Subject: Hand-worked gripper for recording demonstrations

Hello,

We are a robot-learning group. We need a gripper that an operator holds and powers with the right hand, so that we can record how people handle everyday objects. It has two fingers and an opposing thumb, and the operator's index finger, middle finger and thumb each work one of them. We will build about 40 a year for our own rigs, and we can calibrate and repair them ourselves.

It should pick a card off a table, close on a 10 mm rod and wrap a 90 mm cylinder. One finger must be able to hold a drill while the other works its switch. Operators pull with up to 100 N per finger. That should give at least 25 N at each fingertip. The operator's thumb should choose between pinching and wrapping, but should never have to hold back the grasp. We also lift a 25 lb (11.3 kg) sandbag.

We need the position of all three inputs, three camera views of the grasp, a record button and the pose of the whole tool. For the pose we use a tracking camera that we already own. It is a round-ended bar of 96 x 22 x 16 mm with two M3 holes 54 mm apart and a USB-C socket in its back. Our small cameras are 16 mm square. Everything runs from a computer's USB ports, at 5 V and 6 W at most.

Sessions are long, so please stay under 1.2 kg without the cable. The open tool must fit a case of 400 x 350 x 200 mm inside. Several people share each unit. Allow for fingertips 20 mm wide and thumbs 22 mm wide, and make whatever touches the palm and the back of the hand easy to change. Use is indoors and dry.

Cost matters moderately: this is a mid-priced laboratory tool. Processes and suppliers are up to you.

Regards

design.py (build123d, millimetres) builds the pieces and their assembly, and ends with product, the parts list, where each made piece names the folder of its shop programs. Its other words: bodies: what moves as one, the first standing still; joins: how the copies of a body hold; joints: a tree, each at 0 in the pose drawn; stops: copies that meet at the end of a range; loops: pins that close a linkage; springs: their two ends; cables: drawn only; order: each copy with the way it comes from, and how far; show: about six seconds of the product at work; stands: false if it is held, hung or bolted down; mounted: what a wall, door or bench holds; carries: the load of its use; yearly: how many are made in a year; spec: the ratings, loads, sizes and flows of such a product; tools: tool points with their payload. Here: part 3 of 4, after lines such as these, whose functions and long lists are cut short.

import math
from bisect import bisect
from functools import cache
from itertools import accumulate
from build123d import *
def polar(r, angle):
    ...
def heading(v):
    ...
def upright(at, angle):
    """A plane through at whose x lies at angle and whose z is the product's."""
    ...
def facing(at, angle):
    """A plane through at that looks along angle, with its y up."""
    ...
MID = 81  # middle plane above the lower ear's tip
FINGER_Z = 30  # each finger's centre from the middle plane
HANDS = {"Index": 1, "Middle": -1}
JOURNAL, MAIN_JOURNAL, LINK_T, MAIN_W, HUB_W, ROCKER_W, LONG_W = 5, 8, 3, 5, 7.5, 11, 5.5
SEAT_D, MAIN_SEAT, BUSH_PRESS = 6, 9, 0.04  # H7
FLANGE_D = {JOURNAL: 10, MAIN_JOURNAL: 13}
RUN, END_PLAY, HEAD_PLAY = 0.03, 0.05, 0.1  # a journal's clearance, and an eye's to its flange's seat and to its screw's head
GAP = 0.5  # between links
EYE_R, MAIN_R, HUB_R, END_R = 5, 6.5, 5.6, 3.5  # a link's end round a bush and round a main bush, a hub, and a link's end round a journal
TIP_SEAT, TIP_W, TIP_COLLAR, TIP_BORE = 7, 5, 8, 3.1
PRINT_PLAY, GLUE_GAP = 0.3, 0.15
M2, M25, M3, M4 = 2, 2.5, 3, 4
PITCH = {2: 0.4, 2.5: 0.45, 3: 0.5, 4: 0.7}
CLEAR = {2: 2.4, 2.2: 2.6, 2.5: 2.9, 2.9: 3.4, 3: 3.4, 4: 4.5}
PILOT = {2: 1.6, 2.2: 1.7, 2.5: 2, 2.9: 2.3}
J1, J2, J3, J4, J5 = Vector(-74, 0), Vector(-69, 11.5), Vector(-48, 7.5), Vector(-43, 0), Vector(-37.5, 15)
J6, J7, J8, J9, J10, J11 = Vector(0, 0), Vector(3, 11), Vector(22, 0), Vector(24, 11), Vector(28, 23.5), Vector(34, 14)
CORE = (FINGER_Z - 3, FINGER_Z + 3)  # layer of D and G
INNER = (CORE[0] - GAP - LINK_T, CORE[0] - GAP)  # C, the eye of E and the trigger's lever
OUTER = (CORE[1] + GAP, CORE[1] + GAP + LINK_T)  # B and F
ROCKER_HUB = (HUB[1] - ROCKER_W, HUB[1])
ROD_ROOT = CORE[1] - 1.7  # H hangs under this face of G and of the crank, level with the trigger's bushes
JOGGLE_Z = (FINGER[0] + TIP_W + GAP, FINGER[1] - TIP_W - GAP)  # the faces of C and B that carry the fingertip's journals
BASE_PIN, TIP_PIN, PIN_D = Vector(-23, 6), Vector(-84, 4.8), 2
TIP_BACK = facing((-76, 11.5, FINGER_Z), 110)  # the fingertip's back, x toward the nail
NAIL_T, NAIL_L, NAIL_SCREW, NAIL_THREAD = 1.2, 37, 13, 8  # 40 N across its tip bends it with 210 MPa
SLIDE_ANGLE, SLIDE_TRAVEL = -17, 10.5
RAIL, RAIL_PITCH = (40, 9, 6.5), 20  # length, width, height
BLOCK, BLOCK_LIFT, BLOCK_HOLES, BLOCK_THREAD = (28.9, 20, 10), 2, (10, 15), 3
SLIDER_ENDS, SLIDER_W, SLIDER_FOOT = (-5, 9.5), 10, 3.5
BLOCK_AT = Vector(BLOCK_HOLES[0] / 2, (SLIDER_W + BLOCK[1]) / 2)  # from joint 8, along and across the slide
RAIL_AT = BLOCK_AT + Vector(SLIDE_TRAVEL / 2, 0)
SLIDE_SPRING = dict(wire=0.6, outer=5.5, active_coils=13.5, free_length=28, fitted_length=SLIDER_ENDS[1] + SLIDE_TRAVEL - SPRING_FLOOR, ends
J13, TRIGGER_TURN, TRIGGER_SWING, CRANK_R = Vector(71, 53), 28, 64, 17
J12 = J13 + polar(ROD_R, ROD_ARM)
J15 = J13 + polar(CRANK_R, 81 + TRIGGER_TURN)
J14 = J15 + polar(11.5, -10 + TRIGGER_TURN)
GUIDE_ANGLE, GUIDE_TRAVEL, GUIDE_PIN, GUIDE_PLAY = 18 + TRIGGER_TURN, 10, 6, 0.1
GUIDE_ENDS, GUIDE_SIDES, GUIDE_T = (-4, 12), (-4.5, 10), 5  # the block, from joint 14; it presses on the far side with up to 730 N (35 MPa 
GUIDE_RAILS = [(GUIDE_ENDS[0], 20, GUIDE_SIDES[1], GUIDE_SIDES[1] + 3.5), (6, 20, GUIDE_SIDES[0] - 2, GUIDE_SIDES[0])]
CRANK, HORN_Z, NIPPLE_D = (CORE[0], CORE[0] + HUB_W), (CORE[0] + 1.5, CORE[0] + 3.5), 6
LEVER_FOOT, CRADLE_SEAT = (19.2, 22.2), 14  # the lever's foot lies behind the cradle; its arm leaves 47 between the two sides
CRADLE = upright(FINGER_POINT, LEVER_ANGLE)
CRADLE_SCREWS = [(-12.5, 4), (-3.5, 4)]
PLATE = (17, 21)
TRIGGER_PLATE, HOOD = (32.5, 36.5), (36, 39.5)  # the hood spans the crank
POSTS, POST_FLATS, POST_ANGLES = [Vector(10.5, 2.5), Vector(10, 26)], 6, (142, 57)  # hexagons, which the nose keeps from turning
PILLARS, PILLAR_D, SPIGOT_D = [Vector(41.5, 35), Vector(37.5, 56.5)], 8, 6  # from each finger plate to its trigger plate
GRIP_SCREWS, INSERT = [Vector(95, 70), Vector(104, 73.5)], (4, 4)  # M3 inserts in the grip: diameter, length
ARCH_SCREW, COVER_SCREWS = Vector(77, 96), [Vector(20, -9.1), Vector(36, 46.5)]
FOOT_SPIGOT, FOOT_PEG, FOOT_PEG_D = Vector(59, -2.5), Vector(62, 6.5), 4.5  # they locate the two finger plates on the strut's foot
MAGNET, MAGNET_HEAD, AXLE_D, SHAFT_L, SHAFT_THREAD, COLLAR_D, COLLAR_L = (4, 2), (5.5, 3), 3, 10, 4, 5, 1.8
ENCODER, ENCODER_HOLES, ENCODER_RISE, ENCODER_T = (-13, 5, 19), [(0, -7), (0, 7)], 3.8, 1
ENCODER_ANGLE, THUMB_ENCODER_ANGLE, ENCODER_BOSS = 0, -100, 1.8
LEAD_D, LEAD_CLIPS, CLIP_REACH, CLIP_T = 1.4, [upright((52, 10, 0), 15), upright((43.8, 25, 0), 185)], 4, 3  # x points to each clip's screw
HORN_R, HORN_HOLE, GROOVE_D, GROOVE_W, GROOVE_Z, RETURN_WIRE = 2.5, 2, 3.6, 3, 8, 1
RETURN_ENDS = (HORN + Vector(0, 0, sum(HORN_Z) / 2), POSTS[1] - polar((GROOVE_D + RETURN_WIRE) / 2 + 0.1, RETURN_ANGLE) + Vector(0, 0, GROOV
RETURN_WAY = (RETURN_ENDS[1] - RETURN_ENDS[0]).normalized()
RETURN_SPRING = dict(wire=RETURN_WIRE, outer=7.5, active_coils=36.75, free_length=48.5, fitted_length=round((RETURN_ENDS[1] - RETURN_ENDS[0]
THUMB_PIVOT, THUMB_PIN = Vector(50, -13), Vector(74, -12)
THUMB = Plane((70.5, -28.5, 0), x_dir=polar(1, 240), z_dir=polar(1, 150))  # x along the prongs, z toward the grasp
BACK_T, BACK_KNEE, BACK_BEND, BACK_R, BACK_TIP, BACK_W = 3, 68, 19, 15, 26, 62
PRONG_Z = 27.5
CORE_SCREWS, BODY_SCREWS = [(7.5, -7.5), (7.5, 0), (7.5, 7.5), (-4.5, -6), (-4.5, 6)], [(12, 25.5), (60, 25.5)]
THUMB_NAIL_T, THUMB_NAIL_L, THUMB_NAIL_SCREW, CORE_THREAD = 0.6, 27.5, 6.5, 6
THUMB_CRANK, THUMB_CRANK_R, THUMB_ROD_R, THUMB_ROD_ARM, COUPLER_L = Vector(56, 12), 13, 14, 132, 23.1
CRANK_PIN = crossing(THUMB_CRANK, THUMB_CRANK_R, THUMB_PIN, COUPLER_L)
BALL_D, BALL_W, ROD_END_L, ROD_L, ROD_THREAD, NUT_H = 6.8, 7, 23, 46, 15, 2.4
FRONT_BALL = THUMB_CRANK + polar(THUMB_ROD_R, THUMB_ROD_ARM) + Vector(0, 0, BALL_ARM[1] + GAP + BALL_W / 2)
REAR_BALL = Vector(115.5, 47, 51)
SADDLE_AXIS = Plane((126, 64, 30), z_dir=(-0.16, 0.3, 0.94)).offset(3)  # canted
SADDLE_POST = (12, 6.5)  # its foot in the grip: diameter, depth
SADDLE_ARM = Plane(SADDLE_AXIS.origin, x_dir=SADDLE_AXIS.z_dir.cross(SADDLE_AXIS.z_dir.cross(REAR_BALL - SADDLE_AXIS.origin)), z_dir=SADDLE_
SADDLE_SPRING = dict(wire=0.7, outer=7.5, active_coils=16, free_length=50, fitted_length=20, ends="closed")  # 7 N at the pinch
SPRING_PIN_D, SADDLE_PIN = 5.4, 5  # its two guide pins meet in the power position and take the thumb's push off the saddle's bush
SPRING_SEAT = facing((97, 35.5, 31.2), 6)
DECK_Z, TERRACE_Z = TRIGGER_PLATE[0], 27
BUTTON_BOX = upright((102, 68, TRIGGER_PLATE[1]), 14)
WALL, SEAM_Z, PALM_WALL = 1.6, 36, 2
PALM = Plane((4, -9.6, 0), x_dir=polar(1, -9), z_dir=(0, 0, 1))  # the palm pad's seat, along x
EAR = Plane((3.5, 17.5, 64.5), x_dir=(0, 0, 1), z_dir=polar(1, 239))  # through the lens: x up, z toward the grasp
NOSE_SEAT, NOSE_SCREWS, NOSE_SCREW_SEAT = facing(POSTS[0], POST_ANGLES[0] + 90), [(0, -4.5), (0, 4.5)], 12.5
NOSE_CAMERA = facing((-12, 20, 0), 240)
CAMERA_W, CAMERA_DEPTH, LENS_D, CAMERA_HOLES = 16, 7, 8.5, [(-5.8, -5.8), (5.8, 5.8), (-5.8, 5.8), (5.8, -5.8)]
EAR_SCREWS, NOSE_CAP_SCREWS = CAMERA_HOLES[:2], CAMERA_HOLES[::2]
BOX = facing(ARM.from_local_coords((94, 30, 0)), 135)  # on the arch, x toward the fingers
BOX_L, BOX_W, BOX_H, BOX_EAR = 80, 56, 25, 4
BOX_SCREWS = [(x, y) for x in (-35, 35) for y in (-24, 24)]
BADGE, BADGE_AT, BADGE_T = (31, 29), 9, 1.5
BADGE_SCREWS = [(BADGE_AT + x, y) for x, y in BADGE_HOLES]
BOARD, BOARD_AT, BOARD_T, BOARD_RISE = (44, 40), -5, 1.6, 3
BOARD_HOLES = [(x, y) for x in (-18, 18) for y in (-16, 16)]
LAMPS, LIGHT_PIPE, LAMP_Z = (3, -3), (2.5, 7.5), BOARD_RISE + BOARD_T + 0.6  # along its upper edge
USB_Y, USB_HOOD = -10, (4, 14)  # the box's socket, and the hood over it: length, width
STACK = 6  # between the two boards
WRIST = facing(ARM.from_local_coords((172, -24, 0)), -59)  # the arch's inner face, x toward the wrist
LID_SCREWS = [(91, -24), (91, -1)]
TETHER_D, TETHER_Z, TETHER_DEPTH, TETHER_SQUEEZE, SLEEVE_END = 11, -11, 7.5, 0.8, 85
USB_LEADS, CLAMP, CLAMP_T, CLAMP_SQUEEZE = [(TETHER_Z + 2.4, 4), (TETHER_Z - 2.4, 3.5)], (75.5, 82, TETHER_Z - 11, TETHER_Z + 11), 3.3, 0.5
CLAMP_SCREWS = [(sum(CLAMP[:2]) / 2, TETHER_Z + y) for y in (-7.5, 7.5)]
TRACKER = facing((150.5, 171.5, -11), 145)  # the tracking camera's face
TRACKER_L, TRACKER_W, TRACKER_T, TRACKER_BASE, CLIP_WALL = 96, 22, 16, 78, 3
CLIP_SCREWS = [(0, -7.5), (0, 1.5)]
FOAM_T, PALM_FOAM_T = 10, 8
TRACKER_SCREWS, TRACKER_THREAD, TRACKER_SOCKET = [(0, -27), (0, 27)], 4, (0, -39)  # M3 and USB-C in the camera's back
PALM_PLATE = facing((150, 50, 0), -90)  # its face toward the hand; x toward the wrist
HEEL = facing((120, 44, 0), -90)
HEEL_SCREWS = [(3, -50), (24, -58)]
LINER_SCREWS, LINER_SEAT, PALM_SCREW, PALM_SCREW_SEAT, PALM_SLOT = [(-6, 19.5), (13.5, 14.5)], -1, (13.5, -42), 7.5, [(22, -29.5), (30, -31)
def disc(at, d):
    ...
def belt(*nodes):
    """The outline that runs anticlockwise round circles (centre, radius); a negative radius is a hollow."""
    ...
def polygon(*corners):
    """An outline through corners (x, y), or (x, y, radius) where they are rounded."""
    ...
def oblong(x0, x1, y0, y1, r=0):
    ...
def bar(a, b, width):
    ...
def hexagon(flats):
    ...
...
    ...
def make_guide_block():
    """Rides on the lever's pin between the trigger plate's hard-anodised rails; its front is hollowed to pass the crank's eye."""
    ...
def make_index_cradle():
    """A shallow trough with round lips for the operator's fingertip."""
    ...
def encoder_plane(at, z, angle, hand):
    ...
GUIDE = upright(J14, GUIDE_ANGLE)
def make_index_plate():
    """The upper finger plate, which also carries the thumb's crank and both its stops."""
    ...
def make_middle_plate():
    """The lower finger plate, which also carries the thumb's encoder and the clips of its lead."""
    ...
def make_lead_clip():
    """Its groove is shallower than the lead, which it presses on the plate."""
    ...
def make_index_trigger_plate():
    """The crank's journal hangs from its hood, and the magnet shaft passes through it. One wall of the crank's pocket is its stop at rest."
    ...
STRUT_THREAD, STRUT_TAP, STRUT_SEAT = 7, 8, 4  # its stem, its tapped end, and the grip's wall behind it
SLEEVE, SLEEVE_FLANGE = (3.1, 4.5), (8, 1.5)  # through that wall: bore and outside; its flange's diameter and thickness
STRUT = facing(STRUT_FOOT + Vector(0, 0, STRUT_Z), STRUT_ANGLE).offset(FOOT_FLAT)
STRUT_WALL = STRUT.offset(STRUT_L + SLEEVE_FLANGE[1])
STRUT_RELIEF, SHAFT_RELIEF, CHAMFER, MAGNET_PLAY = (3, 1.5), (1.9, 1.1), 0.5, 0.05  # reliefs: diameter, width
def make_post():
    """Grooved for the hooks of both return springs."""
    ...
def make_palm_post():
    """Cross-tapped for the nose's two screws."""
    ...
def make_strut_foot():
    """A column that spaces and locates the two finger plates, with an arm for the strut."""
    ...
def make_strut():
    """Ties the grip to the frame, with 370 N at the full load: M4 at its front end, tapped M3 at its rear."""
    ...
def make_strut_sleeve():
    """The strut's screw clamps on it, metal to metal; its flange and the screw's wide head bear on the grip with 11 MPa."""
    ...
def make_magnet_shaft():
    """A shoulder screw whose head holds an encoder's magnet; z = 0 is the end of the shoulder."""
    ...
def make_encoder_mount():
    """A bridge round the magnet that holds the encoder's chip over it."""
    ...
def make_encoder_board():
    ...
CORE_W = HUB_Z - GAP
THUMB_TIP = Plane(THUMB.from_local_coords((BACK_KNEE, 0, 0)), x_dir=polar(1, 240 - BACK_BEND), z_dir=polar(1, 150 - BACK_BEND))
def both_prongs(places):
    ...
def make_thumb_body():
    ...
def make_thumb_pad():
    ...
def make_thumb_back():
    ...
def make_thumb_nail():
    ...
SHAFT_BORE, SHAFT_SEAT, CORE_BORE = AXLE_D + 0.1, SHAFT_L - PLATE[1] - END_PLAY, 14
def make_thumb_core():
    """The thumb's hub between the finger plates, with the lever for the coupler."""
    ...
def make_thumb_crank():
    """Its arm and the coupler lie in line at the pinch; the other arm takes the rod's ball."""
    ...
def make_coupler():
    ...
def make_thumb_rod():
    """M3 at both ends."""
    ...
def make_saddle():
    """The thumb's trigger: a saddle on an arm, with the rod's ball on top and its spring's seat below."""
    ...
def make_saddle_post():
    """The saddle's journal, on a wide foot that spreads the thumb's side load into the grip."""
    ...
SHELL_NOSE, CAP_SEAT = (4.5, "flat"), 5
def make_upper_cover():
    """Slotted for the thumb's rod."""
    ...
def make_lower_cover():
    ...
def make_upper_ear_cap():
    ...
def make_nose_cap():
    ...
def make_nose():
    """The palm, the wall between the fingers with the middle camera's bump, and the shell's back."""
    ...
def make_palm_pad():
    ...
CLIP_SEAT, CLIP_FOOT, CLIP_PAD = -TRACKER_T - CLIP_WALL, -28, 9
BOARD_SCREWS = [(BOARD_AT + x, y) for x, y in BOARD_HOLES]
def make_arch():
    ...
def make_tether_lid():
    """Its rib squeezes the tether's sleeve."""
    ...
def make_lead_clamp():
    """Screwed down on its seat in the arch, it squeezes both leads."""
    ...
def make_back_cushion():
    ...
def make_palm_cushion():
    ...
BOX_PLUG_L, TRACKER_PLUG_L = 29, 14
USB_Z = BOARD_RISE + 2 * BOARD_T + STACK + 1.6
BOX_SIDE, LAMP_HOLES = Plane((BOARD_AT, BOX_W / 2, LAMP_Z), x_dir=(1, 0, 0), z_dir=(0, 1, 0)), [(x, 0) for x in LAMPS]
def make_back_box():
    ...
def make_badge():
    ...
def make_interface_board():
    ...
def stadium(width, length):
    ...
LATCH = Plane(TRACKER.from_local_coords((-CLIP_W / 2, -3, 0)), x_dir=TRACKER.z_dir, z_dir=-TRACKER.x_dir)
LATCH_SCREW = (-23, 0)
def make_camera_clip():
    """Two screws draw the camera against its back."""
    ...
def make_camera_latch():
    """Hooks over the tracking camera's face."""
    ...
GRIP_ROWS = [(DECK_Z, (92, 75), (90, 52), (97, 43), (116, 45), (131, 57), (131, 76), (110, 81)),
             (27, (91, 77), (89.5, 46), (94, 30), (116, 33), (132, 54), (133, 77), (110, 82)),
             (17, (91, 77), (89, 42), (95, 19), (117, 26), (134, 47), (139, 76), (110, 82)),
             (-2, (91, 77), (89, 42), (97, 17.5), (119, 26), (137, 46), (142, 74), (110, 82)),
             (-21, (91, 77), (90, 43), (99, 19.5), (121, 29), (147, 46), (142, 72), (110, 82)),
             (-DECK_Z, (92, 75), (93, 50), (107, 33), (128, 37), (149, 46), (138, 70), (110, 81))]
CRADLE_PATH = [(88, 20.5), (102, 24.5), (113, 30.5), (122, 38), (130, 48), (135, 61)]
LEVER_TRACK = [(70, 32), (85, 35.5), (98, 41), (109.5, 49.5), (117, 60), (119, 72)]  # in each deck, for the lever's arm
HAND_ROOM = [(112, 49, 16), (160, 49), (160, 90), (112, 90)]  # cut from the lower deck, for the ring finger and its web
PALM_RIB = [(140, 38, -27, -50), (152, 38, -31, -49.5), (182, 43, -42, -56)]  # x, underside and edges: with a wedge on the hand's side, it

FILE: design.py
@cache
def make_grip():
    room = lambda by: curved([(x - by * 0.5, y + by * 0.85) for x, y in CRADLE_PATH], [(155, 63)], [(155, 100)], [(70, 100)], [(70, 20)])
    lever_stop = pulled() * (CRADLE * oblong(-23, -15, 6, 19, 2) - lever_arm()).face()  # the stroke ends on the lever, which spares the linkage
    with BuildPart() as part:
        loft([Face(Wire(Edge.make_spline([Vector(x, y, z) for x, y in points], periodic=True))) for z, *points in GRIP_ROWS])
        add(Solid.make_cone(5.3, 7.8, 15, STRUT_WALL.offset(-4)))
        boss(oblong(-4, 4, -9, 10, 1.5), -3, 3.5, facing((118, 26, 2), -62))
        boss(polygon((-9, -26), (0, -52.5, 3), (32, -66, 3), (29, -41), (29, -26)), 0, 6, HEEL)
        boss(polygon((-6, -27), (11, -34, 3), (41.5, -43.5, 1), (38, -60, 1), (12.5, -51.5), (-6, -47)), 0, 6.5, PALM_PLATE)
        loft([Plane.YZ.offset(x) * oblong(y, HEEL.origin.Y, z0, z1) for x, y, z0, z1 in PALM_RIB], ruled=True)
        boss(polygon((124, 43), (144, 49), (148, 49), (148, 43)), -43.5, 1 - DECK_Z)
        cut(room(0), -LEVER_FOOT[0] - 0.6, LEVER_FOOT[0] + 0.6)
        cut(room(3), -INNER[0], INNER[0])
        cut(polygon((120, 48), (136, 32), (160, 32), (160, 80), (120, 80)), -14, INNER[0])
        cut(polygon((80, 0), (93.5, 0), (112, -34), (80, -34)), -42, -10, Plane.XZ)
        cut(oblong(0, 60, -15, 6, 4), TERRACE_Z, 40, upright(Vector(SPRING_SEAT.origin.X, SPRING_SEAT.origin.Y), 6))
        cut(polygon(*HAND_ROOM), -DECK_Z, -14)
        boss(polygon((-6, -5), (6, -5), (3.5, 4, 3), (-3.5, 4, 3)), -4.5, 0, SPRING_SEAT)
        pillars([(0, 0)], SPRING_PIN_D, 0, SADDLE_SPRING["fitted_length"] - SADDLE_PIN, SPRING_SEAT)
        cut(belt(((0, 0), 8.3), ((-30, 12), 6.5), ((-30, -22), 6.5)), -GAP, 15, SADDLE_ARM)
        pillars([(0, 0)], SADDLE_POST[0] + 4.5, -SADDLE_POST[1] - 0.5, -GAP, SADDLE_AXIS)
        holes([(0, 0)], SADDLE_POST[0] + GLUE_GAP, -SADDLE_POST[1], 0, SADDLE_AXIS)
        for hand in HANDS.values():
            cut(curved(LEVER_TRACK, [(119, 90)], [(70, 90)]), *sorted((0, hand * (INNER[1] + 0.6))))
            boss(lever_stop, *sorted((hand * INNER[0], hand * DECK_Z)))
            holes([J12, PULLED_PIN], 2 * MAIN_R + 1.4, hand * INNER[0], hand * DECK_Z)
            cut(oblong(0, 30, GUIDE_RAILS[1][2] - 0.6, 15), *sorted((hand * INNER[0], hand * DECK_Z)), GUIDE)
            holes(GRIP_SCREWS, INSERT[0], hand * INNER[0], hand * DECK_Z)
        holes([(0, 0)], SLEEVE_FLANGE[0] + PRINT_PLAY, -25, 0, STRUT_WALL)
        holes([(0, 0)], SLEEVE[1] + 0.2, 0, STRUT_SEAT, STRUT_WALL)
        holes([(0, 0)], SLEEVE_FLANGE[0] + PRINT_PLAY, STRUT_SEAT, 35, STRUT_WALL)
        holes(HEEL_SCREWS, CLEAR[2.2], 0, 6, HEEL)
        holes(HEEL_SCREWS, 4.6, 2, 6, HEEL)
        holes([PALM_SCREW], 4.6, PALM_SCREW_SEAT, 15, PALM_PLATE)
        holes([PALM_SCREW], PILOT[2.2], 0, PALM_SCREW_SEAT, PALM_PLATE)
        cut(bar(*PALM_SLOT, 2), 4, 7, HEEL)
    return part.part


def make_heel():
    """A foot under the grip, changed with the cushions for each hand size."""
    with BuildPart() as part:
        boss(polygon((-12, -53, 1.5), (-5, -44, 2), (10, -44, 2), (42, -55, 2), (43.5, -70, 2), (38, -74, 2), (1, -62, 1.5)), -8, 0)
        cut(polygon((7, -47, 1), (19.5, -50.5, 1), (19.5, -64.5, 1), (7, -60.5, 1)), -6, 0)
        cut(polygon((28.5, -53.5, 1), (39.5, -57, 1), (40.5, -69, 1), (37.5, -71, 1), (28.5, -68, 1)), -6, 0)
        holes(HEEL_SCREWS, PILOT[2.2], -7, 0)
    return part.part


SWITCH = Plane(BUTTON_BOX.from_local_coords((11, -3, 4.8)), z_dir=BUTTON_BOX.x_dir)
BUTTON_H = 9.5


def button_outline():
    return oblong(-11, 11, -8.5, 8.5, 1.5)


def make_button_lid():
    with BuildPart() as part:
        boss(button_outline(), 0, 1.5)
        chamfer(part.faces().sort_by(Axis.Z)[-1].edges(), 0.6)
        cut(oblong(-4, 6, -4.5, -1.5, 1), 0, 1.5)
        holes([(8.3, y) for y in (-5.5, 5.5)], 1.6, 0, 1.5)
    return part.part


@cache
def make_button_box():
    with BuildPart() as part:
        boss(button_outline(), 0, BUTTON_H, BUTTON_BOX)
        cut(oblong(-4, 7, -6, -1, 1), 2, BUTTON_H, BUTTON_BOX)
        holes([(0, 0)], 6.1, -8, 0, SWITCH)
        holes(GRIP_SCREWS, CLEAR[M3], TRIGGER_PLATE[1], 50)
        holes(GRIP_SCREWS, 6.2, TRIGGER_PLATE[1] + 2, 50)
    return part.part


# The other hand of each handed piece


def make_middle_trigger_plate():
    return other_hand(make_index_trigger_plate())


def make_middle_tip_link():
    return other_hand(make_index_tip_link())


def make_middle_outer_link():
    return other_hand(make_index_outer_link())


def make_middle_inner_link():
    return other_hand(make_index_inner_link())


def make_middle_base_link():
    return other_hand(make_index_base_link())


def make_middle_back_link():
    return other_hand(make_index_back_link())


def make_middle_rocker():
    return other_hand(make_index_rocker())


def make_middle_slider():
    return other_hand(make_index_slider())


def make_middle_crank():
    return other_hand(make_index_crank())


def make_middle_lever():
    return other_hand(make_index_lever())


def make_middle_cradle():
    return other_hand(make_index_cradle())


def make_middle_base_backing():
    return other_hand(make_index_base_backing())


def make_middle_tip_pad():
    return other_hand(make_index_tip_pad())


def make_lower_ear_cap():
    return other_hand(make_upper_ear_cap())


# Bought parts


def ring(bore, outside, length):
    with BuildPart() as part:
        boss(disc((0, 0), outside), 0, length)
        holes([(0, 0)], bore, 0, length)
    return part.part


def revolved(*profile):
    with BuildPart() as part:
        revolve(turned(*profile), Axis.Z)
    return part.part


def socket_screw(profile, top, key, depth):
    with BuildPart() as part:
        revolve(turned(*profile), Axis.Z)
        cut(hexagon(key), top - depth, top)
    return part.part


def shank(d, length):
    return [(0, -length), (0.38 * d, -length), (d / 2, 0.12 * d - length)]


def make_button_screw(d, length):
    head, high, key = {2.5: (4.7, 1.4, 1.5), 3: (5.7, 1.65, 2), 4: (7.6, 2.2, 2.5)}[d]
    return socket_screw([*shank(d, length), (d / 2, 0), (head / 2, 0), (head / 2, 0.15 * high), (0.43 * head, 0.55 * high), (0.24 * head, high), (0, high)], high, key, 0.6 * high)


def make_sunk_screw(d, length):
    return socket_screw([*shank(d, length), (d / 2, -0.62 * d), (1.12 * d, 0), (0, 0)], 0, 0.6 * d, 0.44 * d)


def cross_screw(profile, top, d):
    with BuildPart() as part:
        revolve(turned(*profile), Axis.Z)
        for x, y in ((0.5, 0.1), (0.1, 0.5)):
            cut(oblong(-x * d, x * d, -y * d, y * d), top - 0.35 * d, top)
    return part.part


def make_pan_screw(d, length):
    return cross_screw([*shank(d, length), (d / 2, 0), (d, 0), (d, 0.36 * d), (0.6 * d, 0.8 * d), (0, 0.8 * d)], 0.8 * d, d)


def make_tapping_screw(d, length):
    return cross_screw([(0, -length), (0.1 * d, -length), (d / 2, 0.8 * d - length), (d / 2, 0), (0.95 * d, 0), (0.95 * d, 0.48 * d), (0.63 * d, 0.83 * d), (0, 0.83 * d)], 0.83 * d, d)


def make_sunk_tapping_screw(d, length):
    return cross_screw([(0, -length), (0.05 * d, -length), (d / 2, 1.2 * d - length), (d / 2, -d / 2), (d, 0), (0, 0)], 0, d)


def make_low_screw(d, length, head, high):
    return socket_screw([*shank(d, length), (d / 2, 0), (head / 2, 0), (head / 2, high - 0.2), (head / 2 - 0.2, high), (0, high)], high, d / 2, 0.5 * d)


def make_bush(bore, width):
    """z = 0 is the flange's free face. Flange and length are made to minus tolerances, so that no screw can clamp them."""
    r, outer, flange, end = bore / 2, (bore + 1 + BUSH_PRESS) / 2, GAP - END_PLAY, GAP + width - HEAD_PLAY
    return revolved((r + 0.2, 0), (FLANGE_D[bore] / 2, 0), (FLANGE_D[bore] / 2, flange), (outer, flange), (outer, end - 0.2), (outer - 0.2, end), (r, end), (r, 0.2))


def make_insert():
    return revolved((M3 / 2, -INSERT[1]), (INSERT[0] / 2, -INSERT[1]), (INSERT[0] / 2, 0), (M3 / 2, 0))


def make_tip_bush():
    return ring(JOURNAL, TIP_SEAT + BUSH_PRESS, TIP_W - HEAD_PLAY)


def rail_section(play):
    half, high = RAIL[1] / 2 + play, RAIL[2] + play
    side = [(half, 0), (half, 3.5 - play), (half - 0.7, 4.2), (half, 4.9 + play), (half, high)]
    return polygon(*side, *[(-x, y) for x, y in side[::-1]])


def make_slide_rail():
    """Tapped M4 from below; z = 0 lies on the plate."""
    with BuildPart() as part:
        boss(rail_section(0), -RAIL[0] / 2, RAIL[0] / 2, Plane.YZ)
        holes(RAIL_HOLES, M4, 0, RAIL[2])
    return part.part


def make_slide_block():
    length, width, high = BLOCK
    with BuildPart() as part:
        boss(oblong(-length / 2, length / 2, -width / 2, width / 2, 0.5), BLOCK_LIFT, high)
        cut(rail_section(RUN), -length, length, Plane.YZ)
        holes(BLOCK_CORNERS, M3, high - BLOCK_THREAD - 0.5, high)
    return part.part


def make_light_pipe():
    return revolved((0, -LIGHT_PIPE[1]), (LIGHT_PIPE[0] / 2, -LIGHT_PIPE[1]), (LIGHT_PIPE[0] / 2, 0), (0, 0))


def make_dowel(d, length):
    return revolved((0, 0), (0.4 * d, 0), (d / 2, 0.1 * d), (d / 2, length - 0.1 * d), (0.4 * d, length), (0, length))


def make_magnet():
    with BuildPart() as part:
        boss(disc((0, 0), MAGNET[0]), 0, MAGNET[1])
    return part.part


def make_nut():
    with BuildPart() as part:
        boss(hexagon(5.5), 0, NUT_H)
        add(revolved((0, 0), (2.75, 0), (3.3, 0.35), (3.3, NUT_H - 0.35), (2.75, NUT_H), (0, NUT_H)), mode=Mode.INTERSECT)
        holes([(0, 0)], M3, 0, NUT_H)
    return part.part


def make_spring(sizes):
    return ring(sizes["outer"] - 2 * sizes["wire"], sizes["outer"], sizes["fitted_length"])


def make_return_spring():
    wire, outer, length = RETURN_WIRE, RETURN_SPRING["outer"], RETURN_SPRING["fitted_length"]
    r, hook = (outer - wire) / 2, 0.96 * wire
    with BuildPart() as part:
        boss(disc((0, 0), outer), outer, length - outer)
        holes([(0, 0)], outer - 2 * wire, 0, length)
        for z, way, side in ((r, -1, Vector(1, 0)), (length - r, 1, Vector(0, -1))):
            pillars([side * r], hook, z - way * (r + 2 * wire), z)
            revolve(Pos(0, 0, z) * disc(side * r, hook), Axis((0, 0, z), side.cross(Vector(0, 0, way))), 200)
        keep(disc((0, 0), outer + 1), 0, length)
    return part.part


def make_rod_end():
    """Its shank lies along z, its eye's axis along x."""
    with BuildPart() as part:
        boss(disc((0, 0), 9), -1.6, 1.6, Plane.YZ)
        revolve(turned((0, 3.6), (1.6, 3.6), (2.5, 8), (2.5, ROD_END_L), (M3 / 2, ROD_END_L), (M3 / 2, ROD_END_L - 12), (0, ROD_END_L - 12)), Axis.Z)
        Sphere(BALL_D / 2 + 0.02, mode=Mode.SUBTRACT)
    return part.part


def make_rod_ball():
    with BuildPart() as part:
        Sphere(BALL_D / 2)
        pillars([(0, 0)], 4, -BALL_W / 2, BALL_W / 2)
        holes([(0, 0)], M3, -BALL_W, BALL_W)
    return part.part


def make_camera():
    """z = 0 is the lens's front."""
    half, r = CAMERA_W / 2, LENS_D / 2
    with BuildPart() as part:
        boss(oblong(-half, half, -half, half, 1), -CAMERA_DEPTH - 1.6, -CAMERA_DEPTH)
        revolve(turned((0, -CAMERA_DEPTH), (r, -CAMERA_DEPTH), (r, -0.2), (r - 0.8, -0.2), (r - 1, -0.6), (1.4, -0.6), (1.2, -1.1), (0, -0.8)), Axis.Z)
        holes(CAMERA_HOLES, 2.3, -CAMERA_DEPTH - 2, -CAMERA_DEPTH)
    return part.part


def make_tracking_camera():
    with BuildPart() as part:
        boss(stadium(TRACKER_W, TRACKER_L), -TRACKER_T, 0)
        lenses = [(0, -TRACKER_BASE / 2), (0, TRACKER_BASE / 2)]
        sinks(lenses, 15, 0, -1, to=11)
        pillars(lenses, 7, -2, -0.6)
        holes([(0, -16)], 5, -0.8, 0)
        cut(oblong(-5, 5, 8, 28, 1.5), -0.6, 0)
        holes(TRACKER_SCREWS, M3, -TRACKER_T, TRACKER_THREAD - TRACKER_T)
        usb_socket(Plane((*TRACKER_SOCKET, -TRACKER_T)))
    return part.part


def usb_socket(mouth):
    """The hollow and the tongue of a USB-C socket."""
    cut(oblong(-4.17, 4.17, -1.28, 1.28, 1.2), 0, 6.5, mouth)
    boss(oblong(-3.35, 3.35, -0.35, 0.35), 2, 6.5, mouth)


def make_concentrator():
    """With its four spacers and its USB-C socket, 8.94 x 3.26; z = 0 lies on the interface board."""
    x, y = BOARD
    mouth, socket_z = -BOX_L / 2 - BOARD_AT + 2.5, STACK + BOARD_T + 1.6
    with BuildPart() as part:
        boss(oblong(-x / 2, x / 2, -y / 2, y / 2, 2), STACK, STACK + BOARD_T)
        boss(oblong(mouth + 1, 0, USB_Y - 6, USB_Y + 6, 1), STACK, STACK + BOARD_T)
        boss(oblong(-6, 6, -6, 6), STACK + BOARD_T, STACK + BOARD_T + 1.2)
        boss(oblong(USB_Y - 4.47, USB_Y + 4.47, socket_z - 1.63, socket_z + 1.63, 1.4), mouth, mouth + 7.4, Plane.YZ)
        usb_socket(facing((mouth, USB_Y, socket_z), 0))
        pillars(BOARD_HOLES, 4.2, 0, STACK)
        holes(BOARD_HOLES, 2.4, 0, STACK + BOARD_T)
    return part.part


def make_usb_plug(length):
    """USB-C, whose contacts grip the socket's tongue; x = 0 is the socket's mouth."""
    with BuildPart() as part:
        boss(oblong(-4.12, 4.12, -1.2, 1.2, 1.15), 0, 6.4, Plane.YZ)
        cut(oblong(-3.33, 3.33, -0.33, 0.33), 1.5, 6.4, Plane.YZ)
        boss(oblong(-6, 6, -3.1, 3.1, 3), -0.75 * length, 0, Plane.YZ)
        pillars([(0, 0)], 5.5, -length, -0.75 * length, Plane.YZ)
    return part.part


def make_record_button():
    return revolved((0, -7), (3, -7), (3, 0), (3.8, 0), (3.8, 2), (2.6, 4), (0, 4.6))


# Where the repeated pieces stand


def lifted(plane):
    return Pos(0, 0, MID) * Location(plane)


def spot(at, z, way=1, angle=0):
    """Upright at a point of the plan, with its z along way."""
    return lifted(Plane((at.X, at.Y, z), x_dir=polar(1, angle), z_dir=(0, 0, way)))


def on(plane, places, z=0.0, way=1):
    return [lifted(plane) * Pos(p[0], p[1], z) * Rot(0 if way > 0 else 180, 0, 0) for p in places]


def flipped(plane, hand):
    """The plane on the other side of the middle plane, if hand is -1."""
    turn = lambda v: Vector(v.X, v.Y, hand * v.Z)
    return Plane(turn(plane.origin), x_dir=turn(plane.x_dir), z_dir=turn(plane.z_dir))


UP = Pos(0, 0, MID)
# piece: bore, width of its eye
BUSHES = {"Short bush": (JOURNAL, LINK_T), "Long bush": (JOURNAL, LONG_W), "Main bush": (MAIN_JOURNAL, MAIN_W), "Hub bush": (MAIN_JOURNAL, HUB_W),
          "Rocker bush": (MAIN_JOURNAL, ROCKER_W), "Knuckle bush": (MAIN_JOURNAL, LINK_T)}
# piece: thread, length, head's diameter and height; all are set with thread locker
LOW_SCREWS = {"Bearing screw": (M3, 10, 5.5, 1.3), "Retaining screw": (M3, 6, 8, 0.8), "Main retaining screw": (M4, 6, 11, 1), "Low post screw": (M3, 8, 6, 0.8), "Strut screw": (M3, 12, 8, 1),
              "Cap screw": (M3, 4, 5.5, 1.3), "Encoder screw": (M2, 8, 4, 0.6)}
TIP, SHORT = ("Tip bush", "Bearing screw", TIP_W), ("Short bush", "Retaining screw", LINK_T)
MAIN, ROCKER, KNUCKLE = ((bush, "Main retaining screw", BUSHES[bush][1]) for bush in ("Hub bush", "Rocker bush", "Knuckle bush"))
# name: the journal's root, what lines the eye, the screw, the eye's width, the journal's body, the eye's body
PIVOTS = {}
for side, hand in HANDS.items():
    for number, at, z, way, kind, inner, outer in [
            (1, J1, JOGGLE_Z[0], -1, TIP, "inner link", "tip link"), (2, J2, JOGGLE_Z[1], 1, TIP, "outer link", "tip link"),
            (3, J3, CORE[0], -1, KNUCKLE, "base link", "inner link"), (4, J4, CORE[1], 1, SHORT, "base link", "outer link"),
            (5, J5, CORE[0], -1, SHORT, "back link", "inner link"), (6, J6, CORE[0], 1, MAIN, "plate", "base link"),
            (7, J7, CORE[1], 1, SHORT, "base link", "short link"), (8, J8, ROCKER_HUB[0] - GAP, 1, ROCKER, "slider", "rocker"),
            (9, J9, CORE[1], 1, SHORT, "rocker", "short link"), (10, J10, CORE[0], -1, SHORT, "rocker", "back link"),
            (11, J11, ROD_ROOT, -1, SHORT, "rocker", "push rod"), (12, J12, ROD_ROOT, -1, SHORT, "crank", "push rod"),
            (13, J13, HOOD[0], -1, ("Hub bush", None, HUB_W), "trigger plate", "crank"), (15, J15, INNER[1], 1, MAIN, "lever", "crank")]:
        PIVOTS[f"{side} {number}"] = (spot(at, hand * z, hand * way), *kind, f"{side} {inner}", f"{side} {outer}")
    PIVOTS[f"{side} thumb"] = (spot(THUMB_PIVOT, hand * CORE_W, hand), "Long bush", None, LONG_W, "Thumb", f"{side} plate")
PIVOTS["Thumb crank"] = (spot(THUMB_CRANK, CORE[0] - GAP), "Long bush", "Retaining screw", CORE[1] - CORE[0], "Index plate", "Thumb crank")
PIVOTS["Crank pin"] = (spot(CRANK_PIN, CORE[0], -1), *SHORT, "Thumb crank", "Coupler")
PIVOTS["Thumb pin"] = (spot(THUMB_PIN, INNER[0] - GAP), *SHORT, "Thumb", "Coupler")
PIVOTS["Saddle"] = (lifted(SADDLE_AXIS.offset(-GAP)), "Main bush", "Main retaining screw", MAIN_W, "Grip", "Saddle")


def bush_place(root, lining, screw, width, inner, outer):
    """A bush goes in from its journal's root; in the fingertip, from the screw's side."""
    return root * (Pos(0, 0, GAP + width) * Rot(180, 0, 0) if outer.endswith("tip link") else Pos(0, 0, END_PLAY))


# what an encoder reads: its magnet shaft's place
READ = {"Index crank": spot(J13, CUP_FLOOR), "Middle crank": spot(J13, -CUP_FLOOR, -1), "Thumb": spot(THUMB_PIVOT, SHAFT_SEAT, -1)}
ENCODERS = {"Index": encoder_plane(J13, HOOD[1], ENCODER_ANGLE, 1), "Middle": encoder_plane(J13, HOOD[1], ENCODER_ANGLE, -1),
            "Thumb": encoder_plane(THUMB_PIVOT, PLATE[1] + ENCODER_BOSS, THUMB_ENCODER_ANGLE, -1)}
CAMERAS = {"Index": EAR, "Middle": flipped(EAR, -1), "Nose": NOSE_CAMERA}
EAR_HOLES = {side: [(x, hand * y) for x, y in EAR_SCREWS] for side, hand in HANDS.items()}
ROD_WAY = (REAR_BALL - FRONT_BALL).normalized()
ROD_SPAN = (REAR_BALL - FRONT_BALL).length
ROD = Plane(FRONT_BALL, x_dir=Vector(0, 0, 1) - ROD_WAY * ROD_WAY.Z, z_dir=ROD_WAY)


def each_hand(use, places):
    return {f"{side} {use}": places(hand) for side, hand in HANDS.items()}


# piece: {use: places}
COPIES = {
    **{piece: {name: [bush_place(*pivot)] for name, pivot in PIVOTS.items() if pivot[1] == piece} for piece in ("Tip bush", *BUSHES)},
    "Tip journal": {name: [at] for name, (at, lining, *_) in PIVOTS.items() if lining == "Tip bush"},
    **{piece: {name: [at * Pos(0, 0, journal_length(width))] for name, (at, _, screw, width, *_) in PIVOTS.items() if screw == piece} for piece in LOW_SCREWS},
    "Magnet shaft": {f"{name} magnet": [at] for name, at in READ.items()},
    "Magnet": {f"{name} magnet": [at * Pos(0, 0, SHAFT_L + MAGNET_HEAD[1] - MAGNET[1])] for name, at in READ.items()},
    "Slide rail": each_hand("ball guide", lambda h: [spot(SLIDE.from_local_coords(RAIL_AT), h * PLATE[0], -h, SLIDE_ANGLE)]),
    "Slide block": each_hand("slider", lambda h: [spot(SLIDE.from_local_coords(BLOCK_AT), h * PLATE[0], -h, SLIDE_ANGLE)]),
    "Sunk screw M4x8": each_hand("rail", lambda h: [spot(p, h * PLATE[1], h) for p in RAIL_SCREWS]),
    "Sunk screw M3x6": {**each_hand("slider", lambda h: [spot(p, h * (BLOCK_Z - SLIDER_FOOT), -h) for p in BLOCK_SCREWS]), "tracker": on(TRACKER, TRACKER_SCREWS, CLIP_SEAT, -1)},
    "Guide block": each_hand("guide", lambda h: [spot(J14, h * (CRANK[0] + GUIDE_T / 2) - GUIDE_T / 2, 1, GUIDE_ANGLE)]),
    "Screw M4x6": each_hand("pillars", lambda h: [spot(p, h * TRIGGER_PLATE[1], h) for p in PILLARS]),
    "Screw M3x8": {"Middle grip": [spot(p, -TRIGGER_PLATE[1], -1) for p in GRIP_SCREWS]},
    "Screw M3x10": {"Index grip": [spot(p, TRIGGER_PLATE[1] + 2) for p in GRIP_SCREWS]},
    "Screw M3x16": {"box front": on(BOX, BOX_SCREWS[2:], BOX_EAR)},
    "Insert": each_hand("deck", lambda h: [spot(p, h * DECK_Z, h) for p in GRIP_SCREWS]),
    "Lead clip": {"thumb lead": [spot(clip.origin, -PLATE[1], -1, heading(clip.x_dir)) for clip in LEAD_CLIPS]},
    "Screw M3x12": {"front ball": [spot(FRONT_BALL, FRONT_BALL.Z + BALL_W / 2)]},
    "Screw M2.5x8": {**each_hand("cradle", lambda h: [spot(CRADLE.from_local_coords(p), h * CRADLE_SEAT, -h) for p in CRADLE_SCREWS]),
                     **each_hand("cover", lambda h: [spot(COVER_SCREWS[1], h * (TRIGGER_PLATE[1] + 4), h)]), **each_hand("arch", lambda h: [spot(ARCH_SCREW, h * (TRIGGER_PLATE[1] + 4), h)])},
    "Screw M2x6": {**each_hand("nail", lambda h: on(flipped(TIP_BACK, h), [(NAIL_SCREW, 0)], NAIL_T)),
                   "thumb lead": [spot(clip.from_local_coords((CLIP_REACH, 0)), -PLATE[1] - CLIP_T, -1) for clip in LEAD_CLIPS]},
    "Screw M2x16": {"nose": on(NOSE_SEAT, NOSE_SCREWS, NOSE_SCREW_SEAT)},
    "Sunk screw M3x8": {"core": on(THUMB, CORE_SCREWS, -BACK_T, -1)},
    "Sunk tapping screw 2.5x8": {"thumb body": on(THUMB, both_prongs(BODY_SCREWS), -BACK_T, -1)},
    "Sunk tapping screw 2x8": {"thumb nails": on(THUMB_TIP, both_prongs([(THUMB_NAIL_SCREW, PRONG_Z)]), -BACK_T, -1), "lid": on(WRIST, LID_SCREWS),
                               "badge": on(BOX, BADGE_SCREWS, BOX_H + BADGE_T)},
    "Tapping screw 2.2x6.5": {"heel": on(HEEL, HEEL_SCREWS, 2), "liner": on(WRIST, LINER_SCREWS, LINER_SEAT), "palm plate": on(PALM_PLATE, [PALM_SCREW], PALM_SCREW_SEAT)},
    "Tapping screw 2.2x9.5": {**each_hand("palm", lambda h: [spot(COVER_SCREWS[0], h * (SEAM_Z + 2), h)]),
                              **{f"{side} ear": on(CAMERAS[side], EAR_HOLES[side], -CAMERA_DEPTH - CAP_SEAT, -1) for side in HANDS},
                              "nose cap": on(NOSE_CAMERA, NOSE_CAP_SCREWS, -CAMERA_DEPTH - CAP_SEAT, -1), "lead clamp": on(WRIST, CLAMP_SCREWS, CLAMP_T - TETHER_DEPTH)},
    "Tapping screw 2.2x16": {"boards": on(BOX, BOARD_SCREWS, BOARD_RISE + 2 * BOARD_T + STACK)},
    "Tapping screw 2.9x9.5": {"latch": on(LATCH, [LATCH_SCREW], 3)},
    "Tapping screw 2.9x13": {"box rear": on(BOX, BOX_SCREWS[:2], BOX_EAR), "clip": on(TRACKER, CLIP_SCREWS, CLIP_FOOT + 4), "rear ball": [spot(REAR_BALL, REAR_BALL.Z + BALL_W / 2)]},
}
COPIES["Main retaining screw"] |= each_hand("foot", lambda h: [spot(FOOT_SPIGOT, h * PLATE[1], h)])
COPIES["Strut screw"] = {"strut": on(STRUT_WALL, [(0, 0)], STRUT_SEAT)}
COPIES["Encoder screw"] = {f"{name} encoder": on(plane, ENCODER_HOLES, ENCODER_RISE + ENCODER_T) for name, plane in ENCODERS.items()}
COPIES["Cap screw"] = each_hand("back link", lambda h: [spot(J5, h * (OUTER[1] - CAP_RECESS[1]), h)])
COPIES["Low post screw"] = each_hand("posts", lambda h: [spot(p, h * PLATE[1], h) for p in POSTS])


def every(piece, shape):
    return [at * shape for places in COPIES[piece].values() for at in places]


def used(use, *pieces):
    """The names of the copies that stand in one use."""
    return [f"{piece}-{k + 1}" for piece in pieces or COPIES for k, name in enumerate(name for name, places in COPIES[piece].items() for _ in places) if name == use]


if __name__ == "__main__":
    hands = list(HANDS.values())

    short_link, push_rod, base_pad, tip_backing = make_short_link(), make_push_rod(), make_base_pad(), make_tip_backing()
    finger_nail, thumb_nail, cross_pin = make_finger_nail(), make_thumb_nail(), make_dowel(PIN_D, 18)
    mount, encoder, camera, rod_end, ball, nut = make_encoder_mount(), make_encoder_board(), make_camera(), make_rod_end(), make_rod_ball(), make_nut()
    slide_spring, return_spring, light_pipe = make_spring(SLIDE_SPRING), make_return_spring(), make_light_pipe()
    assembly = Compound(children=[
        UP * make_middle_plate(),  # Middle plate-1
        UP * make_index_plate(),  # Index plate-1
        spot(POSTS[0], -PLATE[0], 1, POST_ANGLES[0]) * make_palm_post(),  # Palm post-1
        spot(POSTS[1], -PLATE[0], 1, POST_ANGLES[1]) * make_post(),  # Post-1
        UP * make_index_trigger_plate(),  # Index trigger plate-1
        UP * make_middle_trigger_plate(),  # Middle trigger plate-1
        UP * make_index_tip_link(),  # Index tip link-1
        UP * make_middle_tip_link(),  # Middle tip link-1
        UP * make_index_outer_link(),  # Index outer link-1
        UP * make_middle_outer_link(),  # Middle outer link-1
        UP * make_index_inner_link(),  # Index inner link-1
        UP * make_middle_inner_link(),  # Middle inner link-1
        UP * make_index_base_link(),  # Index base link-1
        UP * make_middle_base_link(),  # Middle base link-1
        UP * make_index_back_link(),  # Index back link-1
        UP * make_middle_back_link(),  # Middle back link-1
        UP * make_index_rocker(),  # Index rocker-1
        UP * make_middle_rocker(),  # Middle rocker-1
        UP * make_index_slider(),  # Index slider-1
        UP * make_middle_slider(),  # Middle slider-1
        UP * make_index_crank(),  # Index crank-1
        UP * make_middle_crank(),  # Middle crank-1
        UP * make_index_lever(),  # Index lever-1
        UP * make_middle_lever(),  # Middle lever-1
        UP * make_index_cradle(),  # Index cradle-1
        UP * make_middle_cradle(),  # Middle cradle-1
        *[spot(J7, h * sum(OUTER) / 2 - LINK_T / 2, 1, heading(J9 - J7)) * short_link for h in hands],  # Short link
        *[spot(J11, h * (ROD_ROOT - GAP), -h, heading(J12 - J11)) * push_rod for h in hands],  # Push rod
        UP * Pos(0, 0, FINGER_Z) * make_index_base_backing(),  # Index base backing-1
        UP * Pos(0, 0, -FINGER_Z) * make_middle_base_backing(),  # Middle base backing-1
        *[UP * Pos(0, 0, h * FINGER_Z) * base_pad for h in hands],  # Base pad
        *[UP * Pos(0, 0, h * FINGER_Z) * tip_backing for h in hands],  # Tip backing
        UP * Pos(0, 0, FINGER_Z) * make_index_tip_pad(),  # Index tip pad-1
        UP * Pos(0, 0, -FINGER_Z) * make_middle_tip_pad(),  # Middle tip pad-1
        *[lifted(flipped(TIP_BACK, h)) * finger_nail for h in hands],  # Finger nail
        *[spot(p, h * FINGER_Z - 9) * cross_pin for h in hands for p in (BASE_PIN, TIP_PIN)],  # Cross pin
        *[lifted(flipped(SLIDE_SPRING_SEAT, h)) * slide_spring for h in hands],  # Slide spring
        *[lifted(flipped(Plane(RETURN_ENDS[0], x_dir=Vector(0, 0, 1) - RETURN_WAY * RETURN_WAY.Z, z_dir=RETURN_WAY), h)) * return_spring for h in hands],  # Return spring
        UP * make_thumb_core(),  # Thumb core-1
        UP * make_thumb_back(),  # Thumb back-1
        UP * make_thumb_body(),  # Thumb body-1
        UP * make_thumb_pad(),  # Thumb pad-1
        *[at * thumb_nail for at in on(THUMB_TIP, both_prongs([(0, PRONG_Z)]))],  # Thumb nail
        UP * make_thumb_crank(),  # Thumb crank-1
        spot(CRANK_PIN, INNER[0], 1, heading(THUMB_PIN - CRANK_PIN)) * make_coupler(),  # Coupler-1
        lifted(ROD.offset((ROD_SPAN - ROD_L) / 2)) * make_thumb_rod(),  # Thumb rod-1
        *[at * rod_end for at in (lifted(ROD), *on(ROD, [(0, 0)], ROD_SPAN, -1))],  # Rod end
        *[spot(p, p.Z) * ball for p in (FRONT_BALL, REAR_BALL)],  # Rod ball
        *[lifted(ROD.offset(s)) * nut for s in (ROD_END_L, ROD_SPAN - ROD_END_L - NUT_H)],  # Lock nut
        UP * make_saddle(),  # Saddle-1
        lifted(SPRING_SEAT) * make_spring(SADDLE_SPRING),  # Saddle spring-1
        lifted(SADDLE_AXIS) * make_saddle_post(),  # Saddle post-1
        UP * make_strut_foot(),  # Strut foot-1
        lifted(STRUT) * make_strut(),  # Strut-1
        lifted(STRUT_WALL) * make_strut_sleeve(),  # Strut sleeve-1
        UP * make_grip(),  # Grip-1
        lifted(HEEL) * make_heel(),  # Heel-1
        lifted(PALM_PLATE.offset(-PALM_FOAM_T)) * make_palm_cushion(),  # Palm cushion-1
        UP * make_button_box(),  # Button box-1
        lifted(BUTTON_BOX.offset(BUTTON_H)) * make_button_lid(),  # Button lid-1
        lifted(SWITCH) * make_record_button(),  # Record button-1
        UP * make_nose(),  # Nose-1
        UP * make_nose_cap(),  # Nose cap-1
        lifted(PALM) * make_palm_pad(),  # Palm pad-1
        UP * make_upper_cover(),  # Upper cover-1
        UP * make_lower_cover(),  # Lower cover-1
        UP * make_upper_ear_cap(),  # Upper ear cap-1
        UP * make_lower_ear_cap(),  # Lower ear cap-1
        *[lifted(plane) * camera for plane in CAMERAS.values()],  # Camera
        *[lifted(plane) * mount for plane in ENCODERS.values()],  # Encoder mount
        *[at * encoder for plane in ENCODERS.values() for at in on(plane, [(0, 0)], ENCODER_RISE + ENCODER_T, -1)],  # Encoder board
        UP * make_arch(),  # Arch-1
        UP * make_lead_clamp(),  # Lead clamp-1
        UP * make_tether_lid(),  # Tether lid-1
        lifted(WRIST) * make_back_cushion(),  # Back cushion-1
        on(BOX, [(BOARD_AT, 0)], BOARD_RISE)[0] * make_interface_board(),  # Interface board-1
        on(BOX, [(BOARD_AT, 0)], BOARD_RISE + BOARD_T)[0] * make_concentrator(),  # Concentrator-1
        lifted(BOX) * make_back_box(),  # Back box-1
        *[lifted(BOX) * Location(BOX_SIDE) * Pos(p) * light_pipe for p in LAMP_HOLES],  # Light pipe
        on(BOX, [(BADGE_AT, 0)], BOX_H)[0] * make_badge(),  # Badge-1
        on(BOX, [(2.5 - BOX_L / 2, USB_Y)], USB_Z)[0] * make_usb_plug(BOX_PLUG_L),  # USB plug-1
        on(TRACKER, [TRACKER_SOCKET], -TRACKER_T)[0] * Rot(0, -90, 0) * Rot(90, 0, 0) * make_usb_plug(TRACKER_PLUG_L),  # Short USB plug-1
        UP * make_camera_clip(),  # Camera clip-1
        lifted(TRACKER) * make_tracking_camera(),  # Tracking camera-1
        lifted(LATCH) * make_camera_latch(),  # Camera latch-1
        *every("Slide rail", make_slide_rail()),  # Slide rail
        *every("Slide block", make_slide_block()),  # Slide block
        *every("Guide block", make_guide_block()),  # Guide block
        *every("Magnet shaft", make_magnet_shaft()),  # Magnet shaft
        *every("Magnet", make_magnet()),  # Magnet
        *every("Tip journal", make_tip_journal()),  # Tip journal
        *every("Tip bush", make_tip_bush()),  # Tip bush
        *every("Short bush", make_bush(*BUSHES["Short bush"])),  # Short bush
        *every("Long bush", make_bush(*BUSHES["Long bush"])),  # Long bush
        *every("Main bush", make_bush(*BUSHES["Main bush"])),  # Main bush
        *every("Hub bush", make_bush(*BUSHES["Hub bush"])),  # Hub bush
        *every("Rocker bush", make_bush(*BUSHES["Rocker bush"])),  # Rocker bush
        *every("Knuckle bush", make_bush(*BUSHES["Knuckle bush"])),  # Knuckle bush
        *every("Lead clip", make_lead_clip()),  # Lead clip
        *every("Insert", make_insert()),  # Insert
        *every("Encoder screw", make_low_screw(*LOW_SCREWS["Encoder screw"])),  # Encoder screw
        *every("Strut screw", make_low_screw(*LOW_SCREWS["Strut screw"])),  # Strut screw
        *every("Bearing screw", make_low_screw(*LOW_SCREWS["Bearing screw"])),  # Bearing screw
        *every("Retaining screw", make_low_screw(*LOW_SCREWS["Retaining screw"])),  # Retaining screw
        *every("Main retaining screw", make_low_screw(*LOW_SCREWS["Main retaining screw"])),  # Main retaining screw
        *every("Cap screw", make_low_screw(*LOW_SCREWS["Cap screw"])),  # Cap screw
        *every("Low post screw", make_low_screw(*LOW_SCREWS["Low post screw"])),  # Low post screw
        *every("Screw M4x6", make_button_screw(4, 6)),  # Screw M4x6
        *every("Screw M3x8", make_button_screw(3, 8)),  # Screw M3x8
        *every("Screw M3x10", make_button_screw(3, 10)),  # Screw M3x10
        *every("Screw M3x12", make_button_screw(3, 12)),  # Screw M3x12
        *every("Screw M3x16", make_button_screw(3, 16)),  # Screw M3x16
        *every("Screw M2.5x8", make_button_screw(2.5, 8)),  # Screw M2.5x8
        *every("Screw M2x6", make_pan_screw(2, 6)),  # Screw M2x6
        *every("Screw M2x16", make_pan_screw(2, 16)),  # Screw M2x16
        *every("Sunk screw M3x6", make_sunk_screw(3, 6)),  # Sunk screw M3x6
        *every("Sunk screw M3x8", make_sunk_screw(3, 8)),  # Sunk screw M3x8
        *every("Sunk screw M4x8", make_sunk_screw(4, 8)),  # Sunk screw M4x8
        *every("Sunk tapping screw 2.5x8", make_sunk_tapping_screw(2.5, 8)),  # Sunk tapping screw 2.5x8
        *every("Sunk tapping screw 2x8", make_sunk_tapping_screw(2, 8)),  # Sunk tapping screw 2x8
        *every("Tapping screw 2.2x6.5", make_tapping_screw(2.2, 6.5)),  # Tapping screw 2.2x6.5
        *every("Tapping screw 2.2x9.5", make_tapping_screw(2.2, 9.5)),  # Tapping screw 2.2x9.5
        *every("Tapping screw 2.2x16", make_tapping_screw(2.2, 16)),  # Tapping screw 2.2x16
        *every("Tapping screw 2.9x9.5", make_tapping_screw(2.9, 9.5)),  # Tapping screw 2.9x9.5
        *every("Tapping screw 2.9x13", make_tapping_screw(2.9, 13)),  # Tapping screw 2.9x13
    ])


WHITE, BLUE = "#e9ebf0 plastic", "#6468dc plastic"


def made(material, finish, *names, **more):
    return {name: {"folder": name.lower().replace(" ", "_"), "material": material, "finish": finish, **more} for name in names}


def both(*names):
    return [f"{side} {name}" for name in names for side in HANDS]


def thread(male, d, z0, z1, on=Plane.XY):
    ends = [[round(v, 3) for v in on.offset(z).origin] for z in (z0, z1)]
    return {"male": male, "d": d, "pitch": PITCH[d], "from": ends[0], "to": ends[1]}


BALL_GUIDE = "miniature linear guide MGN9C, rail 40 long and tapped from below"
pieces = {
    **made("aluminium 7075-T6", "aluminium", *both("tip link", "outer link", "inner link", "base link", "back link", "rocker", "slider", "crank", "lever", "plate", "trigger plate"),
           "Short link", "Push rod", "Coupler", "Thumb core", "Thumb crank", "Thumb back", "Saddle post", "Strut foot"),
    **made("aluminium 6061-T6", "aluminium", "Post", "Palm post", "Strut"),
    **made("aluminium 5052-H32", "black anodised aluminium", "Badge"),
    **made("PA6-GF30", "black plastic", "Guide block"),
    **made("stainless steel 304", "stainless steel", "Thumb nail", "Thumb rod"),
    **made("stainless spring steel 301", "stainless steel", "Finger nail"),
    **made("stainless steel 303", "stainless steel", "Strut sleeve", "Magnet shaft", "Tip journal"),
    **made("spring steel", "blackened steel", "Slide spring", "Return spring", "Saddle spring"),
    **made("resin", "#e6e8e4 plastic", *both("base backing"), "Tip backing"),
    **made("rubber", "black rubber", "Base pad", *both("tip pad"), "Thumb pad", "Palm pad"),
    **made("foam", "black foam", "Back cushion", "Palm cushion"),
    **made("PA12", WHITE, "Nose", "Nose cap", "Upper cover", "Lower cover", "Upper ear cap", "Lower ear cap", "Arch", "Tether lid", "Grip", "Button box", "Button lid", "Camera clip", "Encoder mount",
           "Lead clamp", "Lead clip"),
    **made("PA12", BLUE, "Thumb body", "Saddle", *both("cradle"), "Heel", "Back box", "Camera latch"),
    **made("FR4", "green plastic", "Encoder board", "Interface board"),
    **{name: {"bought": f"high-load polymer flanged bush {d}x{d + 1}x{width + GAP:g}, flange {FLANGE_D[d]}", "material": "PA6-GF30", "finish": "black plastic"} for name, (d, width) in BUSHES.items()},
    "Tip bush": {"bought": f"steel-backed PTFE plain bearing bush ISO 3547, {JOURNAL}x{TIP_SEAT}x{TIP_W}", "material": "steel DC01", "finish": "blackened steel"},
    "Slide rail": {"bought": BALL_GUIDE, "finish": "stainless steel", "grams": 15, "threads": [thread(False, M4, 0, RAIL[2], Plane(p)) for p in RAIL_HOLES]},
    "Slide block": {"bought": BALL_GUIDE, "finish": "stainless steel", "grams": 16, "threads": [thread(False, M3, BLOCK[2], BLOCK[2] - BLOCK_THREAD - 0.5, Plane(p)) for p in BLOCK_CORNERS]},
    **{name: {"bought": f"low-head socket screw M{d}x{length}, head {head} x {high}", "material": "stainless steel 304", "finish": "stainless steel", "threads": [thread(True, d, 0, -length)]}
       for name, (d, length, head, high) in LOW_SCREWS.items()},
    "Magnet": {"bought": "MAGNET 4x2"},  # magnetised across its diameter
    "Cross pin": {"bought": "centre-grooved pin ISO 8742, 2 x 18", "material": "stainless steel 303", "finish": "stainless steel"},
    "Lock nut": {"bought": "ISO4032 M3"},
    "Insert": {"bought": "INSERT M3x4"},
    **{f"Screw {size}": {"bought": f"ISO7380 {size}", "finish": "stainless steel"} for size in ("M4x6", "M3x8", "M3x10", "M3x12", "M3x16", "M2.5x8")},
    **{f"Screw {size}": {"bought": f"ISO7045 {size}"} for size in ("M2x6", "M2x16")},
    **{f"Sunk screw {size}": {"bought": f"ISO10642 {size}", "finish": "stainless steel"} for size in ("M3x6", "M3x8", "M4x8")},
    **{f"Sunk tapping screw {size}": {"bought": f"WOOD {size}"} for size in ("2.5x8", "2x8")},
    **{f"Tapping screw {size}": {"bought": f"TAPPING {size}"} for size in ("2.2x6.5", "2.2x9.5", "2.2x16", "2.9x9.5", "2.9x13")},
    "Rod end": {"bought": "ball rod end M3", "material": "stainless steel 304", "finish": "stainless steel", "threads": [thread(False, M3, ROD_END_L, ROD_END_L - 12)]},
    "Rod ball": {"bought": "ball rod end M3", "material": "stainless steel 304", "finish": "stainless steel"},
    "Camera": {"bought": "wide-angle global-shutter camera module 3.3 V 0.3 W", "finish": "dark grey plastic", "grams": 4},
    "Tracking camera": {"bought": "stereo visual-odometry camera, USB 5 V 2.5 W", "finish": "black plastic", "grams": 45,
                        "threads": [thread(False, M3, -TRACKER_T, TRACKER_THREAD - TRACKER_T, Plane((*p, 0))) for p in TRACKER_SCREWS]},
    "Concentrator": {"bought": "three-camera USB concentrator with USB pass-through 5 V 1 W", "finish": "green plastic", "grams": 12},
    "USB plug": {"bought": "USB-C plug of a ready-made lead", "finish": "light grey plastic", "grams": 3},
    "Short USB plug": {"bought": "short USB-C plug of a ready-made lead", "finish": "light grey plastic", "grams": 2},
    "Light pipe": {"bought": "light pipe 2.5 x 7.5", "material": "acrylic", "finish": "clear"},
    "Record button": {"bought": "push button 6 mm, 12 V 50 mA", "finish": BLUE, "grams": 1},
}
pieces["Magnet shaft"]["threads"] = [thread(True, M25, -SHAFT_RELIEF[1], -SHAFT_THREAD)]
pieces["Thumb core"]["threads"] = [thread(False, M25, SHAFT_SEAT, SHAFT_SEAT + SHAFT_THREAD + 1.5, upright(THUMB_PIVOT, 0))]
pieces["Strut"]["threads"] = [thread(True, M4, -STRUT_RELIEF[1], -STRUT_THREAD)]
pieces["Strut foot"]["threads"] = [thread(False, M4, 0, -STRUT_THREAD - 1.5, STRUT)]
for side, hand in HANDS.items():
    pieces[f"{side} crank"]["threads"] = [thread(False, M25, hand * CUP_FLOOR, hand * NIPPLE_Z, upright(J13, 0))]

# What moves as one

bodies = {"Frame": [], "Thumb": ["Thumb core-1", "Thumb back-1", "Thumb body-1", "Thumb pad-1", "Thumb nail-1", "Thumb nail-2", *used("core"), *used("thumb body"), *used("thumb nails")],
          "Thumb crank": ["Thumb crank-1", "Rod ball-1", *used("front ball")], "Coupler": ["Coupler-1"],
          "Thumb rod": ["Thumb rod-1", "Rod end-1", "Rod end-2", "Lock nut-1", "Lock nut-2"], "Saddle": ["Saddle-1", "Rod ball-2", *used("rear ball")]}
for n, side in enumerate(HANDS, 1):
    bodies |= {f"{side} {link}": [f"{side} {link}-1"] for link in ("base link", "inner link", "outer link", "tip link", "back link", "rocker", "crank", "lever")}
    bodies |= {f"{side} short link": [f"Short link-{n}"], f"{side} push rod": [f"Push rod-{n}"], f"{side} slider": [f"{side} slider-1", *used(f"{side} slider")], f"{side} guide": used(f"{side} guide")}
    bodies[f"{side} base link"] += [f"{side} base backing-1", f"Base pad-{n}", f"Cross pin-{2 * n - 1}"]
    bodies[f"{side} tip link"] += [f"Tip backing-{n}", f"{side} tip pad-1", f"Cross pin-{2 * n}", f"Finger nail-{n}", *used(f"{side} nail")]
    bodies[f"{side} back link"] += used(f"{side} back link")
    bodies[f"{side} lever"] += [f"{side} cradle-1", *used(f"{side} cradle")]
for name, (*_, inner, outer) in PIVOTS.items():
    bodies.get(inner, []).extend(used(name, "Tip journal", *LOW_SCREWS))
    bodies.get(outer, []).extend(used(name, "Tip bush", *BUSHES))
for name in READ:
    bodies[name] += used(f"{name} magnet")


def point(at, z=0.0):
    return [round(v, 3) for v in (at.X, at.Y, at.Z + z + MID)]


def way(direction):
    return [round(v, 5) for v in Vector(direction).normalized()]


def hinge(name, on, moves, at, z, **more):
    return {"name": name, "type": "hinge", "on": on, "moves": moves, "at": point(at, z), "axis": [0, 0, 1], **more}


def pin(a, b, at, z):
    return {"between": [a, b], "at": point(at, z), "axis": [0, 0, 1]}


SADDLE_SWING = 33.6
joints = [{"name": "thumb trigger", "type": "hinge", "on": "Frame", "moves": "Saddle", "at": point(SADDLE_AXIS.origin), "axis": way(SADDLE_AXIS.z_dir), "range": [0, SADDLE_SWING], "holds_by": "posed"},
          {"name": "rod", "type": "ball", "on": "Saddle", "moves": "Thumb rod", "at": point(REAR_BALL), "axis": way(ROD_WAY)},
          hinge("thumb crank", "Frame", "Thumb crank", THUMB_CRANK, FINGER_Z), hinge("coupler", "Thumb crank", "Coupler", CRANK_PIN, INNER[1]),
          hinge("thumb", "Frame", "Thumb", THUMB_PIVOT, 0)]
